**Kick-off: locking welding clamp**

Body repairers and welding shops ask us for a hand-held locking clamp that holds two sheets, edge to edge or lapped, while they are tacked. One hand holds the panel, so the other has to lock the clamp and free it. Once locked it stays on by itself.

What it has to do:
- Hold work from bare sheet up to 75 mm thick. The user sets the thickness once, and the setting must not drift over repeated clampings.
- Reach 45 mm in from a panel's edge.
- Leave the seam in view where it is clamped, with room for a 20 mm torch nozzle.
- Press with at least 1 kN without taking a lasting set.
- Lock with no more than 300 N of hand force, and free with one finger at no more than 60 N, oiled or dry.
- Leave thin panels unmarked, and let spatter knock off the parts near the weld.

Limits:
- Mass 850 g at most, since it is used overhead.
- Length 350 mm at most at any setting, with the clamp shut, to fit a tool-chest drawer.
- Any threads are ISO metric coarse, to suit our gauges.

It lives among spatter, grinding dust and damp, and is seldom oiled. Welds are short tacks, not long seams.

We plan 12,000 a year. Works cost should stay under 15 euros, tooling included over three years.

We are a general hand-tool maker. In house we have turning, milling, grinding, presses, welding and brazing, heat treatment, a paint line and assembly. We buy from plastics moulders, foundries, forges, extruders, sintering firms, wire and spring makers, platers and fastener makers.

Please come back with a layout, the numbers behind it, and a plain list of anything that falls short.

The designer's answer:

**What the tack asks of the clamp**

The brief wants 1 kN at the tips. A 45 mm reach, plus room for a pivot and a hand, puts the tips about 105 mm ahead of the main pivot. The line of force then passes 107 mm from that pivot, so 1 kN is 107 N·m.

Plain pliers lose here. With the hand 120 mm behind the pivot, 1 kN at the tips needs about 890 N of squeeze, against 300 N allowed. A screw clamp has the force, but 75 mm at 1.5 mm a turn is 50 turns, and it needs a second hand.

**Two prongs, with the seam between them**

A single nose sits on the seam it holds. Both jaws are therefore forks, pressing 21 mm to each side of the middle. At the tips the slots are 27 mm wide in the fixed jaw and 28 mm in the moving one. Casting draft narrows the fixed slot to about 24 mm at the back of the arms, which still passes the 20 mm nozzle.

**Force from a toggle, thickness from a screw**

The moving jaw turns on the main pivot. The moving handle drives it at a second rivet, 40.7 mm away. A link runs from the moving handle to a foot in the tail of the fixed handle. As handle and link come into line, the leverage climbs steeply. The joint between them then goes 1.8 mm past the line and rests on a stop, and the work's own reaction keeps the tool shut.

A toggle has its force at only one jaw position, so that position must be adjustable. A screw at the tips would mean two screws, set alike, in the spatter. I put one screw behind the link's foot instead. Moving the foot 37.6 mm takes the jaw from shut to 49 degrees, a gap of about 86 mm.

The thread is M10 × 1.5. Its lead angle is 3 degrees, and even oily steel holds at about 6, so the setting stays under load.

The link's line of thrust passes 31 mm from the main pivot with the jaws shut, and 40 mm at the widest. The worst thrust is 107 N·m / 31 mm = 3.5 kN. It sizes most of what follows.

**Aluminium at the panel**

Steel jaws hold spatter and can mark a panel. Copper alloy sheds spatter, but the jaws need about 0.3 kg of aluminium; the same shapes in bronze weigh about 1 kg and break the mass limit. I choose A356 in temper T6, which is softer than steel panel. Long heating softens it, but the job is short tacks.

Milling from billet wastes most of the block and does not suit the cost aim. Pressure die casting needs a dearer die, and its trapped gas blisters in heat treatment. Gravity die casting suits 12,000 a year. It asks for 1.5 degrees of draft and rounded edges. Only the tang, the hub and their holes are machined.

The fixed jaw is the weakest piece. I estimate about 120 MPa in its arms, gusset and tang at 1 kN, and up to 165 MPa at the ends of its pockets, against a yield near 185 MPa. This is still to be tested. The T6 treatment must be in the foundry's order, since the untreated alloy is much weaker.

**Sheet steel for the handles**

A solid steel fixed handle 14 mm thick weighs about 0.5 kg on its own. A channel of 2 mm sheet does the job at about a third of that, and pressing is cheap at this volume. At their rivets, both handles are 14 mm wide outside and 10 mm inside.

The fixed handle's rear end curls into a barrel, 14 mm in bore, with a 5.5 mm slot. The link's 4 mm web passes through the slot. Its ball foot, 13.4 mm across with flats 9.2 mm apart, cannot. The barrel takes up to 1.8 kN of side thrust from the sliding foot, so the sheet is 16MnCr5: soft for forming, then carbonitrided. Epoxy powder covers both handles, and coated holes are pierced 0.2 mm over.

A 2 mm wall holds little more than one turn of thread. The tail is therefore closed round a steel bush 11.5 mm long and brazed to it. At least 10.3 mm of thread is engaged at every locked setting.

**Link and screw in compression**

The link is forged in C45 and hardened. Beside the foot its web has about 40 mm², so 3.5 kN gives some 90 MPa. Its eye is 9.2 mm wide and fills the moving handle without spacers.

A flat screw end under the ball foot would see about 4.5 times the contact pressure of a dished one. I dish it to 7.5 mm radius, which gives roughly 1.2 GPa. Hardened steel on both sides bears that.

**Freeing it with one finger**

Pulling the handles apart takes two hands. A release lever lies on the floor of the moving handle, and the link's hump lands on it. The lever is thus the dead-centre stop as well. The stop load is 3.5 kN × 1.8 mm / 45 mm = 140 N.

The hump bears 13 mm behind the lever's rivet and the finger pulls about 85 mm behind it, so without friction about 21 N is enough if the moving handle is held still. Squeezing the lever toward the fixed handle takes about 30 N, because the pull also presses the toggle shut. Pivot friction adds the rest, and when dry it adds a lot. Less travel past the line would ease release, but it leaves less margin against opening under vibration. I keep 1.8 mm.

**Rivets, spring and what we buy**

Bolts would need nuts that lock yet leave the joints free, and they cost more. Three shouldered rivets carry the main joints. The worst sees 3.7 kN in double shear: half of that on its 5.9 mm tail is 68 MPa. A smaller one of the same form carries the lever. Two countersunk rivets fix the jaw's tang.

An extension spring of 1.3 mm wire opens the jaw. At 3.1 N/mm, stretched 8 to 22 mm, it pulls about 26 to 68 N. It hides inside the fixed handle.

Castings, forgings and spring are bought, and so are the cold-formed pieces: rivets, screw and bush.

**Putting it together**

1. Close the fixed handle's tail round the bush, braze and tap it, harden both handles, plug the thread and coat.
2. Seat the fixed jaw's tang and set its two rivets.
3. Slide the link's foot into the barrel from the front, because the slot will not pass it later. Hook the spring on its tab.
4. Rivet the release lever into the moving handle, then the moving handle to the link.
5. Slide in the moving jaw and set the main and drive rivets. Open the jaw wide and hook on the spring.
6. Run in the screw and oil the joints.

**Check against the brief**

- Work 0 to 75 mm: met. The gap runs from 0 to about 86 mm, and the screw goes about 2 mm past shut for thin sheet.
- Setting holds: under load, by the 3 degree lead. Unlocked, little brakes the screw, so drift over repeated clampings is not ruled out. It is to be tested, and the screw given a friction ring if it creeps.
- Reach 45 mm: met. It is at least 69 mm shut and about 55 mm at the widest.
- 20 mm nozzle: met, about 24 mm at the narrowest.
- 1 kN without set: **missed** when one prong bears alone. Its arm then sees 2 × 120 = 240 MPa, against a yield near 185 MPa. A strong hand can bend the jaw too. With both prongs bearing 1 kN and the jaws shut, the estimate is below yield. That is to be tested, also on wide gaps, where the force leans more along the tool.
- Hand force 300 N: to be tested. I estimate 155 N oiled and 205 to 265 N dry, at 1 kN.
- Release at 60 N: **missed** when dry. Squeezing the lever toward the fixed handle at 1 kN, I estimate 46 to 61 N oiled and 114 to 176 N dry. The tool needs oil, and even then there is no margin. Before release, the joints must run more freely without oil and the lever must gain leverage, enough to free the clamp dry within 60 N.
- Panels unmarked, spatter knocks off: to be tested.
- Damp and grinding dust: open. The link, lever, screw, bush and spring are only blackened, and rust without oil. They need a rustproof finish, and the joints a trial in dust.
- Mass 850 g: about 730 g as drawn, to be checked again with the thrust spring, the stronger jaw and the handle's catch.
- Length 350 mm: met as drawn, 303 mm with the screw at its widest locked setting. The thrust spring must fit in the 47 mm left.
- ISO coarse thread: met.
- Cost: not costed. Pressed handles, die-cast jaws and rivets serve it, but the 15 euros must be checked from suppliers' prices and our own shop times, with the tooling spread over 36,000 clamps.

Weak spots, all still open:
- A strong hand can lock more than 1 kN, and the fixed jaw starts to yield at its pockets' ends from about 1.1 kN. 300 N oiled may already give 300 / 155 × 1 kN = 1.9 kN, and so 1.9 × 120 = 228 MPa in the tang, which fills the handle and cannot grow. Before release, a preloaded thrust spring behind the screw must give way just above the thrust's share along the screw, 3.5 kN × 0.85 = 3.0 kN, and the jaw must hold what that lets through, at the widest at least 3.0 kN / 0.89 × 40 mm / 107 mm = 1.3 kN, both within the 120 g to spare.
- The jaw figures assume that both prongs bear. One alone sees double, so the stronger jaw must hold that too, and be tested that way.
- With nothing in the jaws, only the spring keeps the handle shut, and beyond a gap of about 45 mm it cannot carry the handle's weight. The handle needs a catch that holds it shut at every setting and still frees with one finger.

The model does not yet have the thrust spring, the stronger jaw, the freer joints, the lever's added leverage, the handle's catch or the rustproof finish.

design.py (build123d, millimetres) builds the pieces and their assembly, and ends with product, the parts list, where each made piece names the folder of its shop programs. Its other words: bodies: what moves as one, the first standing still; joins: how the copies of a body hold; joints: a tree, each at 0 in the pose drawn; after: joints that move first; stops: copies that meet at the end of a range; loops: pins that close a linkage; springs: their two ends; order: each copy with the way it comes from, and how far; show: about six seconds of the product at work; stands: false if it is held, hung or bolted down; set: formed after fitting; yearly: how many are made in a year; spec: the ratings, loads, sizes and flows of such a product.

FILE: design.py
"""Locking U-clamp with cast aluminium jaws, 12-inch class."""

from math import acos, degrees, sqrt

from build123d import *


# Linkage. The jaws, handles, link and lever share one origin: the main pivot, on the middle plane.
A, B, C, E = Vector(0, 0), Vector(4, -40.5), Vector(36.5, -18), Vector(70, -12)  # main, drive, toggle and lever rivets
P = Vector(98, 18.5)  # the link's foot in the end of the screw; locked, C lies 1.8 past the line B-P
JAW_RIVETS = [(-15, 24.5), (15.5, 21)]
AJAR, WIDEST = 14.5, 49
TIP, TIP_SLANT, CLAMPING = Vector(-105, -28), 25, 1000  # where the jaws meet, the slope of their faces, and the newtons that they hold there

# Sheet, plates and holes
SHEET, WIDTH = 2, 14  # both handles
GAP = WIDTH - 2 * SHEET
HUB, TANG, LINK = 9.6, 9.7, 4  # thicknesses
PIVOT, PIVOT_TAIL, PIN, PIN_TAIL = 7, 6, 4, 3  # shouldered rivets
JAW_RIVET = 6
PLAY, COATED = 0.1, 0.2  # off each rivet's shank, and onto the holes that are powder coated
PIVOT_HEAD, PIN_HEAD, FLUSH_HEAD = (11.2, 2), (6.6, 1.4), 8.2
DRAFT = 1.5
MID = 33.3
SPINE = Axis((-26.3, 31.6, 0), (1, -0.105, 0))  # of the fixed handle's half-round back

# Fixed jaw. Outlines are corners (x, y, radius); plans are corners (x, z, radius) of one half.
FORK_SIDE = [(-106.7, -28.7, 1.6), (-102.8, -26.9, 1.6), (-101.5, 15.8, 3), (-54, 21.8, 50), (-36, 20, 15), (-27.6, 13, 0),
             (-27, 33.5, 0), (-64, 32.2, 60), (-110.4, 22.2, 9)]
FORK_PLAN = [(-114, 30.5, 0), (-52, 34, 24), (-32, 17, 25), (-25, 2, 0)]
FORK_SPAN, FORK_SLOT, FORK_ROUND = (36, -28), (-51, 27), 1.5
POCKETS = [[(-99, 16.5, 1.5), (-99, 20.2, 1.5), (-53, 21.3, 1.2), (-53, 24.7, 1.2), (-99, 23.5, 1.5), (-99, 27.2, 1.5), (-53.5, 29.7, 19), (-36.5, 16.5, 1.5)],  # each arm, round its rib
           [(-52, 13, 1.5), (-34.5, 13, 1.5), (-31, 1, 1.5), (-44, 1, 1.5)]]  # beside the gusset
FLOOR, BLEND = [(-102, 17.7, 0), (-64, 22.9, 60), (-44, 22.9, 30), (-27, 20, 0), (-27, 0, 0), (-102, 0, 0)], 1  # of the pockets, and its radius; it leaves the arms 9.8 thick at the throat
GUSSET = [(-51, 21.7, 22, 1.5, 12), (-48, 19.6, 22, 2.2, 13.5), (-44, 16, 22.8, 2.5, 13.5), (-39, 12.4, 23.1, 2.7, 13),  # x; y of its edge and of its root; half its width at each
          (-33, 9.8, 22.5, 3.9, 10.5), (-27.5, 8, 22, 5.2, 6.2), (-20, 6.2, 22, 5.6, 5.9)]
TANG_SIDE = [(-30, 31.5, 0), (-30, 20, 0), (-21, 5.3, 2), (-8, 10, 30), (23, 11.5, 5), (24, 25.8, 0)]  # its top corners stay 0.5 under the spine
TANG_PLAN = [(-31, 6.6, 0), (26, 6.6, 0)]
CROWN = [(-8, 0, 0), (3, 4.5, 10), (51, 4.5, 2), (53, 0, 0)]  # half round, along the tang's top: it deepens the tang and stays 0.5 to 1 clear of the handle's back
SHOULDER = -26.8  # the tang is faced behind this

# Moving jaw, drawn shut
JAW_SIDE = [(-109.5, -30, 2.2), (-95.5, -23.5, 14), (-63, -43.3, 32), (-40.5, -36.5, 19), (-22.5, 0, 20), (-7, 8.8, 15), (10.2, 8.5, 9), (9, -17, 4),
            (4.6, -21, 5), (3.2, -49.3, 9), (-25, -49.8, 60), (-68.5, -56.3, 28), (-90, -42.5, 40), (-97.5, -32.5, 5), (-107.3, -34.8, 2.2)]
JAW_PLAN = [(-114, 29, 0), (-62, 30.6, 100), (-34.5, 28.5, 9), (-28.5, 7, 3), (14, 7, 0)]
JAW_SPAN, JAW_SLOT, JAW_ROUND = (-57, 12), (-47.5, 30), 2
JAW_B = B.rotate(Axis.Z, -AJAR)
EYE, EYE_HOLE, EYE_WEB = Vector(5.6, -15.3), 3, 3  # for the spring
EYE_RECESS, EYE_ENTRY, EYE_RECESS_D = Vector(7, -14.3), Vector(17.5, -19.5), 10
COIL_RELIEF = Vector(11.5, -8)  # the spring's first coils swing in here as the jaws shut

# Fixed handle
CHEEK = [(-26.3, 42, 0), (-26.3, 10, 40), (-6, -15.3, 15), (60, 7.2, 60), (72, 7.2, 0), (72, 42, 0)]
STOP = [Edge.make_line(CHEEK[2][:2], CHEEK[3][:2]).rotate(Axis.Z, -WIDEST) @ t for t in (0.25, 0.55)]  # where its edge meets the jaw's hub
PADS = [[(-36, -9, 0), (-24, -17, 10), (-10, -17.5, 10), (STOP[0].X, STOP[0].Y, 0), (STOP[1].X, STOP[1].Y, 0), (18, 16, 0), (-36, 16, 0)],
        [(16, -9.5, 0), (-16.8, -36, 10.5), (-16.8, -57, 0), (16, -57, 0)]]  # the hub is faced here for the two handles
BUSH_D = 11.6
BARREL_D, BARREL_SLOT, SEAM = 18, 5.5, 0.1
TAIL_D = BUSH_D + 2 * SHEET
BARREL, NECK, TAIL, TAIL_END = 81, 126.5, 131, 142.5
WAIST = SPINE.position + SPINE.direction * (CHEEK[4][0] - SPINE.position.X) / SPINE.direction.X
ROWS = [(CHEEK[4][0], WAIST.Y, WIDTH, WAIST.Y - CHEEK[4][1])] + [  # x, centre, diameter, length of each leg
    (x, P.Y, d, (d - SHEET) / 2 * acos(slot / (d - 2 * SHEET)))
    for x, d, slot in ((BARREL, BARREL_D, BARREL_SLOT), (NECK, BARREL_D, BARREL_SLOT), (TAIL, TAIL_D, SEAM), (TAIL_END, TAIL_D, SEAM))]
HOOK, HOOK_W, HOOK_L, HOOK_BEND = Location((57, 28.85), -6), 3, 10.5, 35  # tab for the spring
BUSH_L = TAIL_END - TAIL  # flush with the tail's end
FLUSH = [(0, 0.3, 0), (FLUSH_HEAD / 2, 0.3, 0.2), (FLUSH_HEAD / 2, 0, 0), ((JAW_RIVET - PLAY) / 2, (JAW_RIVET - PLAY - FLUSH_HEAD) / 2, 0)]  # each end of a jaw rivet

# Moving handle and release lever: their backs are arcs about one centre
BOW, BOW_R = Vector(120, -218), 200
GRIP_CORNER, EAR_R = 5, 9.5
NOTCH, NOTCH_W = [(20, -51), (14.7, -42.9)], 3.5  # between the ears and the back
GRIP_SIDE = [(-1.1, -32.6, 0), (35, -9.2, 20), (84, -4.9, 300), (140, -9.5, 6), (146.5, -23, 0), (*NOTCH[0], 0), (*NOTCH[1], 0), (B.X, B.Y, 0)]
LEVER_R = BOW_R + SHEET + 0.13  # it lies on the coated floor
LEVER_SHEET, LEVER_W, LEVER_CORNER, LEVER_LIFT = 1.5, 9.2, 3, 32
LEVER_SIDE = [(65, -7, 4.5), (78, -7, 10), (96, -9.5, 60), (146, -10.3, 40), (161.5, -15.5, 5), (162.5, -25, 0), (78, -25, 0), (76, -17.5, 1), (56, -17.5, 1.5)]  # inside the handle

LINK_SIDE = [(32.5, -11.3, 20), (17.5, -22.5, 3), (19.5, -28.1, 3), (39.5, -23.5, 20),  # the toe that ends the opening
             (72, -4.5, 4), (80, -18.5, 4), (112, -10.5, 2.5), (91, -4, 6), (92, 7.5, 6),  # the hump: it lands on the lever, which then rolls along it from near E outward
             (101, 15.7, 2), (97, 23.3, 2)]
LINK_ROUND = 1.5
BOSS, EYE_BOSS_D, FOOT_D = 9.2, 17, 13.4  # two balls with flats: the eye fills the moving handle; the foot runs in the barrel, behind its lips
PRISED, FOLD = 14, 46  # degrees between link and handle, from locked: with the lever up (C is then 4.4 short of the line B-P), and open

# Adjusting screw: M10 x 1.5, ISO 261. Lengths are from the centre of the link's foot.
THREAD, PITCH = 10, 1.5
NOSE_D, NOSE, DISH_R = 8.5, 5.7, 7.5  # its broad end is dished for the foot
KNOB_D, KNOB_CONE, KNOB, KNOB_END = 17.5, 59, 62.5, 67.5  # the knurled knob
STEM = 9  # the wire that the thread is rolled on
THREAD_START, THREAD_END = NOSE + 1, KNOB_CONE - 1.5 * PITCH
SCREW = [(0, NOSE, 0), (NOSE_D / 2, NOSE, 0.2), (THREAD / 2, THREAD_START, 0), (THREAD / 2, THREAD_END, 0), (STEM / 2, THREAD_END, 0),
         (STEM / 2, KNOB_CONE, 1), (KNOB_D / 2, KNOB, 0.5), (KNOB_D / 2, KNOB_END, 1.2), (0, KNOB_END, 0)]

# Spring
SPRING_D, WIRE, COILS, SPRING_FREE = 8, 1.3, 30, 51
SPRING_FROM, SPRING_TO = EYE.rotate(Axis.Z, AJAR), Vector(65, 26.6)  # hooked through the jaw's eye and round the handle's tab
SPRING_L = round((SPRING_TO - SPRING_FROM).length, 1)


def outline(corners):
    """A face through corners (x, y, radius)."""
    with BuildSketch(mode=Mode.PRIVATE) as face:
        with BuildLine():
            FilletPolyline([c[:2] for c in corners], radius=[c[2] for c in corners], close=True)
        make_face()
    return face.sketch


def both_halves(plan):
    return [*plan, *((x, -z, r) for x, z, r in reversed(plan))]


def slab(corners, thickness):
    """A side outline, as thick to each side of the middle plane."""
    return extrude(outline(corners), thickness / 2, both=True, mode=Mode.PRIVATE)


def drafted(plan, y0, y1):
    """A plan (x, z) at y0 that narrows toward y1, along the pull of the die."""
    base = Plane.XZ.offset(-y0)
    prism = Solid.extrude(base * plan.face(), (0, y1 - y0, 0))
    return prism.draft(prism.faces().filter_by(Axis.Y, reverse=True), Plane(base.origin, z_dir=(0, y1 - y0, 0)), DRAFT)


def fork(side, plan, slot, back, front, radius):
    """A jaw's body: its side outline cut to its drafted plan, slotted, and rounded along its flanks."""
    throat, width = slot
    with BuildSketch(mode=Mode.PRIVATE) as slot_plan, Locations((throat - 50, 0)):
        SlotOverall(100, width)
    with BuildPart(mode=Mode.PRIVATE) as body:
        add(drafted(outline(both_halves(plan)), back, front))
        add(drafted(slot_plan.sketch, front, back), mode=Mode.SUBTRACT)
        add(slab(side, 80), mode=Mode.INTERSECT)
        fillet(rim(body.part), radius)
    return body.part


def rim(part):
    """The edges between a jaw's side outline and its flanks."""
    upright = part.faces().filter_by(lambda f: all(abs(f.normal_at(v).Z) < 1e-4 for v in f.vertices()) and abs(f.normal_at().Z) < 1e-4)
    return upright.edges().filter_by(lambda e: abs((e % 0.5).Z) < 0.999)


def gusset_section(x, edge, root, half, foot):
    """The gusset across at x: its flanks flare out into the fork."""
    with BuildSketch(Plane.YZ.offset(x), mode=Mode.PRIVATE) as section:
        with BuildLine():
            for side in (1, -1):
                Bezier([(y, side * z) for y, z in ((root, foot), (root, (foot + half) / 2), ((root + edge) / 2, half), (edge, half), (edge, half), (edge, 0))])
            Polyline((root, foot), (root + 3, foot), (root + 3, -foot), (root, -foot))
        make_face()
    return section.sketch


def fixed_jaw_casting():
    with BuildPart() as jaw:
        add(fork(FORK_SIDE, FORK_PLAN, FORK_SLOT, *FORK_SPAN, FORK_ROUND))
        for plan in POCKETS:
            pocket = (slab(FLOOR, 80) & drafted(outline(plan), 10, 30)).solid()
            pocket = pocket.fillet(BLEND, rim(pocket).filter_by_position(Axis.Y, 15, 30))
            add([pocket, pocket.mirror(Plane.XY)], mode=Mode.SUBTRACT)
        loft([gusset_section(*row) for row in GUSSET])
        add(slab(TANG_SIDE, 20) & drafted(outline(both_halves(TANG_PLAN)), 34, 5))
        top = Axis(Edge.make_line(TANG_SIDE[0][:2], TANG_SIDE[-1][:2]))
        with BuildSketch(Plane(top.position, top.direction, (0, 0, 1))):
            add(outline(CROWN))
        revolve(axis=top)
    return jaw.part


def make_fixed_jaw():
    with BuildPart() as jaw:
        add(fixed_jaw_casting())
        for side in (1, -1):
            with Locations((SHOULDER + 30, 20, side * (TANG / 2 + 1))):
                Box(60, 40, 2, mode=Mode.SUBTRACT)
        with Locations(JAW_RIVETS):
            Hole(JAW_RIVET / 2)
    return jaw.part


def moving_jaw_casting():
    return fork(JAW_SIDE, JAW_PLAN, JAW_SLOT, *JAW_SPAN, JAW_ROUND)


def make_moving_jaw():
    with BuildPart() as jaw:
        add(moving_jaw_casting())
        for side in (1, -1):
            for pad in PADS:
                extrude(Pos(Z=side * HUB / 2) * outline(pad), 5, dir=(0, 0, side), mode=Mode.SUBTRACT)
            with BuildSketch(Plane.XY.offset(side * EYE_WEB / 2)):
                SlotCenterPoint(EYE_ENTRY, EYE_RECESS, EYE_RECESS_D)
            extrude(amount=side * 6, mode=Mode.SUBTRACT)
        with Locations(A, JAW_B):
            Hole(PIVOT / 2)
        with Locations(EYE):
            Hole(EYE_HOLE / 2)
        with Locations(COIL_RELIEF):
            Hole(EYE_RECESS_D / 2)
    return jaw.part


def handle_section(x, y, d, leg, curled=False):
    """The fixed handle across at x: a half round about y, and two legs, straight or curled on round it."""
    radii = d / 2, d / 2 - SHEET
    edges = [CenterArc((y, 0), r, -90, 180) for r in radii]
    for side in (1, -1):
        turn = side * degrees(2 * leg / (d - SHEET))
        legs = [CenterArc((y, 0), r, side * 90, turn) if curled else Line((y, side * r), (y - leg, side * r)) for r in radii]
        edges += [*legs, Line(legs[0] @ 1, legs[1] @ 1)]
    return Plane.YZ.offset(x) * Face(Wire(edges))


def channel(leg):
    """The fixed handle ahead of its waist, before the cheeks are trimmed."""
    return Solid.extrude(handle_section(*ROWS[0][:3], leg), (SPINE.position - WAIST) * 1.1)


def rivet_holes(*rivets):
    """For shouldered rivets (place, shank, tail): the shank's hole in the upper wall, the tail's in the lower."""
    return [Solid.make_cylinder((d + COATED) / 2, WIDTH, Plane(place, z_dir=(0, 0, side))) for place, *sizes in rivets for d, side in zip(sizes, (1, -1))]


def make_fixed_handle(closed=True):
    with BuildPart() as handle:
        add(channel(60))
        add(slab(CHEEK, 20), mode=Mode.INTERSECT)
        loft([handle_section(*row, curled=closed and row != ROWS[0]) for row in ROWS], ruled=True)
        add(rivet_holes((A, PIVOT, PIVOT_TAIL)), mode=Mode.SUBTRACT)
        for face in (Plane.XY.offset(WIDTH / 2), Plane.XY.rotated((180, 0, 0)).offset(WIDTH / 2)):
            with Locations([Pos(place) * face.location for place in JAW_RIVETS]):
                CounterSinkHole((JAW_RIVET + COATED) / 2, FLUSH_HEAD / 2, WIDTH / 2, 90)
        if closed:
            with Locations(HOOK * Pos(HOOK_L / 2, 0)):
                Box(HOOK_L, 3 * SHEET, HOOK_W, mode=Mode.SUBTRACT)
            with BuildSketch(HOOK):
                with BuildLine():
                    root = JernArc((0, 0), (1, 0), 2.5 * SHEET, -HOOK_BEND)
                    PolarLine(root @ 1, HOOK_L - root.length, -HOOK_BEND)
                trace(line_width=SHEET)
            extrude(amount=HOOK_W / 2, both=True)
    return handle.part


def bowed(radius, width, corner):
    """A bar with a round-cornered back that runs on an arc about BOW."""
    with BuildPart(mode=Mode.PRIVATE) as bar:
        with BuildSketch(Plane.YZ.offset(BOW.X)):
            with Locations((BOW.Y + radius + 25, 0)):
                RectangleRounded(50, width, corner)
        revolve(axis=Axis(BOW, (0, 0, 1)), revolution_arc=55)
    return bar.part.rotate(Axis(BOW, (0, 0, 1)), -17)


def make_moving_handle():
    with BuildPart() as handle:
        add(bowed(BOW_R, WIDTH, GRIP_CORNER))
        add(slab(GRIP_SIDE, 20), mode=Mode.INTERSECT)
        with Locations(B):
            Cylinder(EAR_R, WIDTH)
            Cylinder(EAR_R, GAP, mode=Mode.SUBTRACT)
        add(bowed(BOW_R + SHEET, GAP, GRIP_CORNER - SHEET), mode=Mode.SUBTRACT)
        with BuildSketch():
            SlotCenterPoint(*NOTCH, NOTCH_W)
        extrude(amount=WIDTH, both=True, mode=Mode.SUBTRACT)
        add(rivet_holes((B, PIVOT, PIVOT_TAIL), (C, PIVOT, PIVOT_TAIL), (E, PIN, PIN_TAIL)), mode=Mode.SUBTRACT)
    return handle.part


def make_release_lever():
    with BuildPart() as lever:
        add(bowed(LEVER_R, LEVER_W, LEVER_CORNER))
        add(bowed(LEVER_R + LEVER_SHEET, LEVER_W - 2 * LEVER_SHEET, LEVER_CORNER - LEVER_SHEET), mode=Mode.SUBTRACT)
        add(slab(LEVER_SIDE, 20), mode=Mode.INTERSECT)
        with Locations(E):
            Hole((PIN + PLAY) / 2)
    return lever.part


def boss(d):
    """A ball with two flats."""
    with BuildPart(mode=Mode.PRIVATE) as ball:
        Sphere(d / 2)
        Box(d + 1, d + 1, BOSS, mode=Mode.INTERSECT)
        fillet(ball.faces().filter_by(GeomType.PLANE).edges(), LINK_ROUND)
    return ball.part


def toggle_link_forging():
    with BuildPart() as link:
        add(slab(LINK_SIDE, LINK))
        fillet(rim(link.part), LINK_ROUND)
        add([Pos(C) * boss(EYE_BOSS_D), Pos(P) * boss(FOOT_D)])
        fillet(link.edges(Select.NEW), LINK_ROUND)
    return link.part


def make_toggle_link():
    with BuildPart() as link:
        add(toggle_link_forging())
        with Locations(C):
            Hole((PIVOT + PLAY) / 2)
    return link.part


def turned(profile):
    """A piece about z from its corners (r, z, radius)."""
    with BuildPart() as piece:
        with BuildSketch(Plane.XZ):
            add(outline(profile))
        revolve(axis=Axis.Z)
    return piece.part


def make_adjusting_screw():
    with BuildPart() as screw:
        add(turned(SCREW))
        with Locations((0, 0, FOOT_D / 2 - DISH_R)):
            Sphere(DISH_R, mode=Mode.SUBTRACT)
    return screw.part


def make_tail_bush():
    return turned([(THREAD / 2, 0, 0), (BUSH_D / 2, 0, 0.2), (BUSH_D / 2, BUSH_L, 0.2), (THREAD / 2, BUSH_L, 0)])


def shouldered(d, tail, head):
    """A pivot rivet as set: the shoulder bears on the lower wall, so that the joint stays free."""
    r, t, (across, high) = (d - PLAY) / 2, (tail - PLAY) / 2, head
    return [(0, 0.85 * high, 0), (across / 6, 0.85 * high, 0), (across / 4.5, high, 0), (across / 2, 0.85 * high, 0.75 * high), (across / 2, 0, 0), (r, 0, 0), (r, SHEET - WIDTH, 0), (t, SHEET - WIDTH, 0), (t, -WIDTH, 0),
            (0.9 * tail, -WIDTH, 0), (0.9 * tail, -WIDTH - 0.8 * high, 0.7 * high), (0, -WIDTH - 0.8 * high, 0)]


def make_pivot_rivet():
    return turned(shouldered(PIVOT, PIVOT_TAIL, PIVOT_HEAD))


def make_lever_rivet():
    return turned(shouldered(PIN, PIN_TAIL, PIN_HEAD))


def make_jaw_rivet():
    return turned([*FLUSH, *((r, -WIDTH - z, k) for r, z, k in reversed(FLUSH))])


def make_spring():
    hook = SPRING_D - 1.5 * WIRE
    with BuildPart() as spring:
        with BuildSketch(Plane.XY.offset(hook)):
            Circle(SPRING_D / 2)
            Circle(SPRING_D / 2 - WIRE, mode=Mode.SUBTRACT)
        extrude(amount=SPRING_L - 2 * hook)
        with Locations((0, 0, SPRING_D / 2), (0, 0, SPRING_L - SPRING_D / 2)):
            Torus((SPRING_D - WIRE) / 2, WIRE / 2, rotation=(90, 0, 0))
    return spring.part


def screw_turn(jaw):
    """Degrees of the screw at which the tool locks with the jaw so far from shut."""
    b = B.rotate(Axis.Z, jaw - AJAR)
    return (b.X + sqrt((P - B).length ** 2 - (P.Y - b.Y) ** 2) - P.X) / PITCH * 360


def at(point):
    return [point.X, point.Y, MID]


if __name__ == "__main__":
    lying = Location((0, 0, MID))
    assembly = Compound(children=[
        lying * make_fixed_handle(),  # Fixed handle-1
        lying * make_fixed_jaw(),  # Fixed jaw-1
        lying * Rot(Z=AJAR) * make_moving_jaw(),  # Moving jaw-1
        lying * make_moving_handle(),  # Moving handle-1
        lying * make_toggle_link(),  # Toggle link-1
        lying * make_release_lever(),  # Release lever-1
        lying * Pos(P) * Rot(Y=90) * make_adjusting_screw(),  # Adjusting screw-1
        lying * Pos(TAIL, P.Y) * Rot(Y=90) * make_tail_bush(),  # Tail bush-1
        lying * Plane(SPRING_FROM, (0, 0, 1), SPRING_TO - SPRING_FROM).location * make_spring(),  # Spring-1
        *[lying * Pos(place) * Pos(Z=WIDTH / 2) * make_jaw_rivet() for place in JAW_RIVETS],  # Jaw rivet
        *[lying * Pos(place) * Pos(Z=WIDTH / 2) * make_pivot_rivet() for place in (A, B, C)],  # Pivot rivet
        lying * Pos(E) * Pos(Z=WIDTH / 2) * make_lever_rivet(),  # Lever rivet-1
    ])

product = {
    "name": "Locking U-clamp with aluminium jaws",
    "yearly": 12000,

    "pieces": {
        "Fixed handle": {"folder": "fixed_handle", "material": "case-hardening steel 16MnCr5", "finish": "#e8541a paint", "set": True},
        "Moving handle": {"folder": "moving_handle", "material": "case-hardening steel 16MnCr5", "finish": "#e8541a paint"},
        "Fixed jaw": {"folder": "fixed_jaw", "material": "aluminium A356", "finish": "aluminium"},  # both jaws in temper T6
        "Moving jaw": {"folder": "moving_jaw", "material": "aluminium A356", "finish": "aluminium"},
        "Toggle link": {"folder": "toggle_link", "material": "steel C45", "finish": "blackened steel"},
        "Release lever": {"folder": "release_lever", "material": "structural steel S355", "finish": "blackened steel"},
        "Adjusting screw": {"folder": "adjusting_screw", "material": "bolt steel 23MnB4", "finish": "blackened steel",
                            "threads": [{"male": True, "d": THREAD, "pitch": PITCH, "from": [0, 0, THREAD_START], "to": [0, 0, THREAD_END]}]},
        "Tail bush": {"folder": "tail_bush", "material": "steel C45", "finish": "blackened steel",
                      "threads": [{"male": False, "d": THREAD, "pitch": PITCH, "from": [0, 0, 0], "to": [0, 0, BUSH_L]}]},
        "Spring": {"folder": "spring", "material": "spring steel", "finish": "blackened steel"},
        "Jaw rivet": {"folder": "jaw_rivet", "material": "cold-heading steel C10C", "finish": "zinc steel", "set": True},
        "Pivot rivet": {"folder": "pivot_rivet", "material": "bolt steel 23MnB4", "finish": "zinc steel", "set": True},
        "Lever rivet": {"folder": "lever_rivet", "material": "bolt steel 23MnB4", "finish": "zinc steel", "set": True},
    },
    "bodies": {
        "frame": ["Fixed handle-1", "Fixed jaw-1", "Tail bush-1", "Jaw rivet-1", "Jaw rivet-2", "Pivot rivet-1", "Spring-1"],
        "screw": ["Adjusting screw-1"],
        "jaw": ["Moving jaw-1"],
        "handle": ["Moving handle-1", "Pivot rivet-2", "Pivot rivet-3", "Lever rivet-1"],
        "link": ["Toggle link-1"],
        "lever": ["Release lever-1"],
    },

    "joins": [
        ["Tail bush-1", "Fixed handle-1", "braze"],  # copper, in the furnace; it closes the tail's seam too
        *[[rivet, "Fixed handle-1", "stake"] for rivet in ("Jaw rivet-1", "Jaw rivet-2", "Pivot rivet-1")],
        *[[rivet, "Fixed jaw-1", "stake"] for rivet in ("Jaw rivet-1", "Jaw rivet-2")],  # their shanks swell tight in the tang; the heads lie on the handle
        *[[rivet, "Moving handle-1", "stake"] for rivet in ("Pivot rivet-2", "Pivot rivet-3", "Lever rivet-1")],
    ],
    "joints": [
        # The screw's range and stops are those of the locked, empty tool. Unlocked, it goes 2 further in, or right out
        {"name": "adjust", "type": "screw", "on": "frame", "moves": "screw", "at": at(P), "axis": [1, 0, 0], "pitch": PITCH, "range": [screw_turn(0), screw_turn(WIDEST)], "after": {"toggle": 0}},
        {"name": "jaw", "type": "hinge", "on": "frame", "moves": "jaw", "at": at(A), "axis": [0, 0, 1]},
        {"name": "handle", "type": "hinge", "on": "jaw", "moves": "handle", "at": at(B), "axis": [0, 0, 1]},
        # On gaps over about 70 the jaw meets its stop before the handle is fully open; the link's foot then slides ahead of the screw, shut in the barrel
        {"name": "toggle", "type": "hinge", "on": "handle", "moves": "link", "at": at(C), "axis": [0, 0, 1], "range": [0, FOLD], "after": {"adjust": 0}},
        {"name": "release", "type": "hinge", "on": "handle", "moves": "lever", "at": at(E), "axis": [0, 0, 1], "range": [0, LEVER_LIFT], "after": {"toggle": PRISED}},  # the lever itself opens the toggle so far
    ],
    "loops": [{"between": ["link", "screw"], "type": "ball", "at": at(P), "axis": [0, 0, 1]}],  # the foot in the screw's dished end; the barrel guides it and keeps it in line
    "stops": [
        {"joint": "adjust", "at": screw_turn(0), "between": ["Moving jaw-1", "Fixed jaw-1"]},
        {"joint": "adjust", "at": screw_turn(WIDEST), "between": ["Moving jaw-1", "Fixed handle-1"]},
        {"joint": "toggle", "at": 0, "between": ["Toggle link-1", "Release lever-1"]},
        {"joint": "toggle", "at": FOLD, "between": ["Toggle link-1", "Moving handle-1"]},
        {"joint": "release", "at": 0, "between": ["Release lever-1", "Moving handle-1"]},
        {"joint": "release", "at": LEVER_LIFT, "between": ["Release lever-1", "Moving handle-1"]},
    ],
    "springs": [{"copy": "Spring-1", "from": ["jaw", at(SPRING_FROM)], "to": ["frame", at(SPRING_TO)]}],
    "order": [
        {"put": ["Tail bush-1"]},
        {"put": ["Fixed handle-1"], "from": [0, 1, 0], "travel": 30},
        {"put": ["Fixed jaw-1"], "from": [-1, 0, 0], "travel": 60},
        {"put": ["Jaw rivet-1", "Jaw rivet-2"], "from": [0, 0, 1], "travel": 25},
        {"put": ["Toggle link-1"], "path": [[-23, 0, 0], [-8, -6, 0], [0, -50, 0]]},  # its foot enters the barrel from the front, further ahead than the riveted linkage can draw it
        {"put": ["Spring-1"], "path": [[-8, -8, 0], [-50, -30, 0]]},  # hooked on the tab, and in the jaw's eye once the jaw is riveted and wide open
        {"group": "grip", "steps": [
            {"put": ["Moving handle-1"]},
            {"put": ["Release lever-1"], "from": [0, 1, 0], "travel": 30},
            {"put": ["Lever rivet-1"], "from": [0, 0, 1], "travel": 25},
        ]},
        {"put": ["@grip"], "from": [0, -1, 0], "travel": 40},
        {"put": ["Pivot rivet-3"], "from": [0, 0, 1], "travel": 25},
        {"put": ["Moving jaw-1"], "from": [-2, -1, 0], "travel": 50},
        {"put": ["Pivot rivet-1", "Pivot rivet-2"], "from": [0, 0, 1], "travel": 25},
        {"put": ["Adjusting screw-1"], "from": [1, 0, 0], "travel": 60},
    ],
    "show": [{"move": {"release": release, "toggle": toggle, "adjust": screw_turn(jaw)}, "seconds": seconds} for release, toggle, jaw, seconds in (
        (LEVER_LIFT, PRISED, AJAR, 0.6),  # the lever lifts the link back over dead centre
        (0, FOLD, AJAR, 0.7),  # the spring opens the jaws
        (0, FOLD, 0.2, 1.5),  # the screw sets the gap
        (0, 0, 0.2, 1.2),  # the handles are squeezed and lock
        (LEVER_LIFT, PRISED, 0.2, 0.6),
        (0, FOLD, AJAR, 1),
        (0, 0, AJAR, 0.9))],
    "stands": False,
    "spec": {
        "size": [273, None, None],
        "grams": 730,
        "work": [{"drive": "handle", "by": "hand", "out": "jaw", "travel": 10, "newtons": CLAMPING * -TIP.X}],
        "loads": [{"on": jaw, "newtons": CLAMPING / 2, "way": list(Vector(0, way).rotate(Axis.Z, TIP_SLANT + turn)), "at": list(TIP.rotate(Axis.Z, turn) + (0, 0, MID + z))}
                  for jaw, way, turn in (("Fixed jaw-1", 1, 0), ("Moving jaw-1", -1, AJAR)) for z in (21, -21)],
    },
}
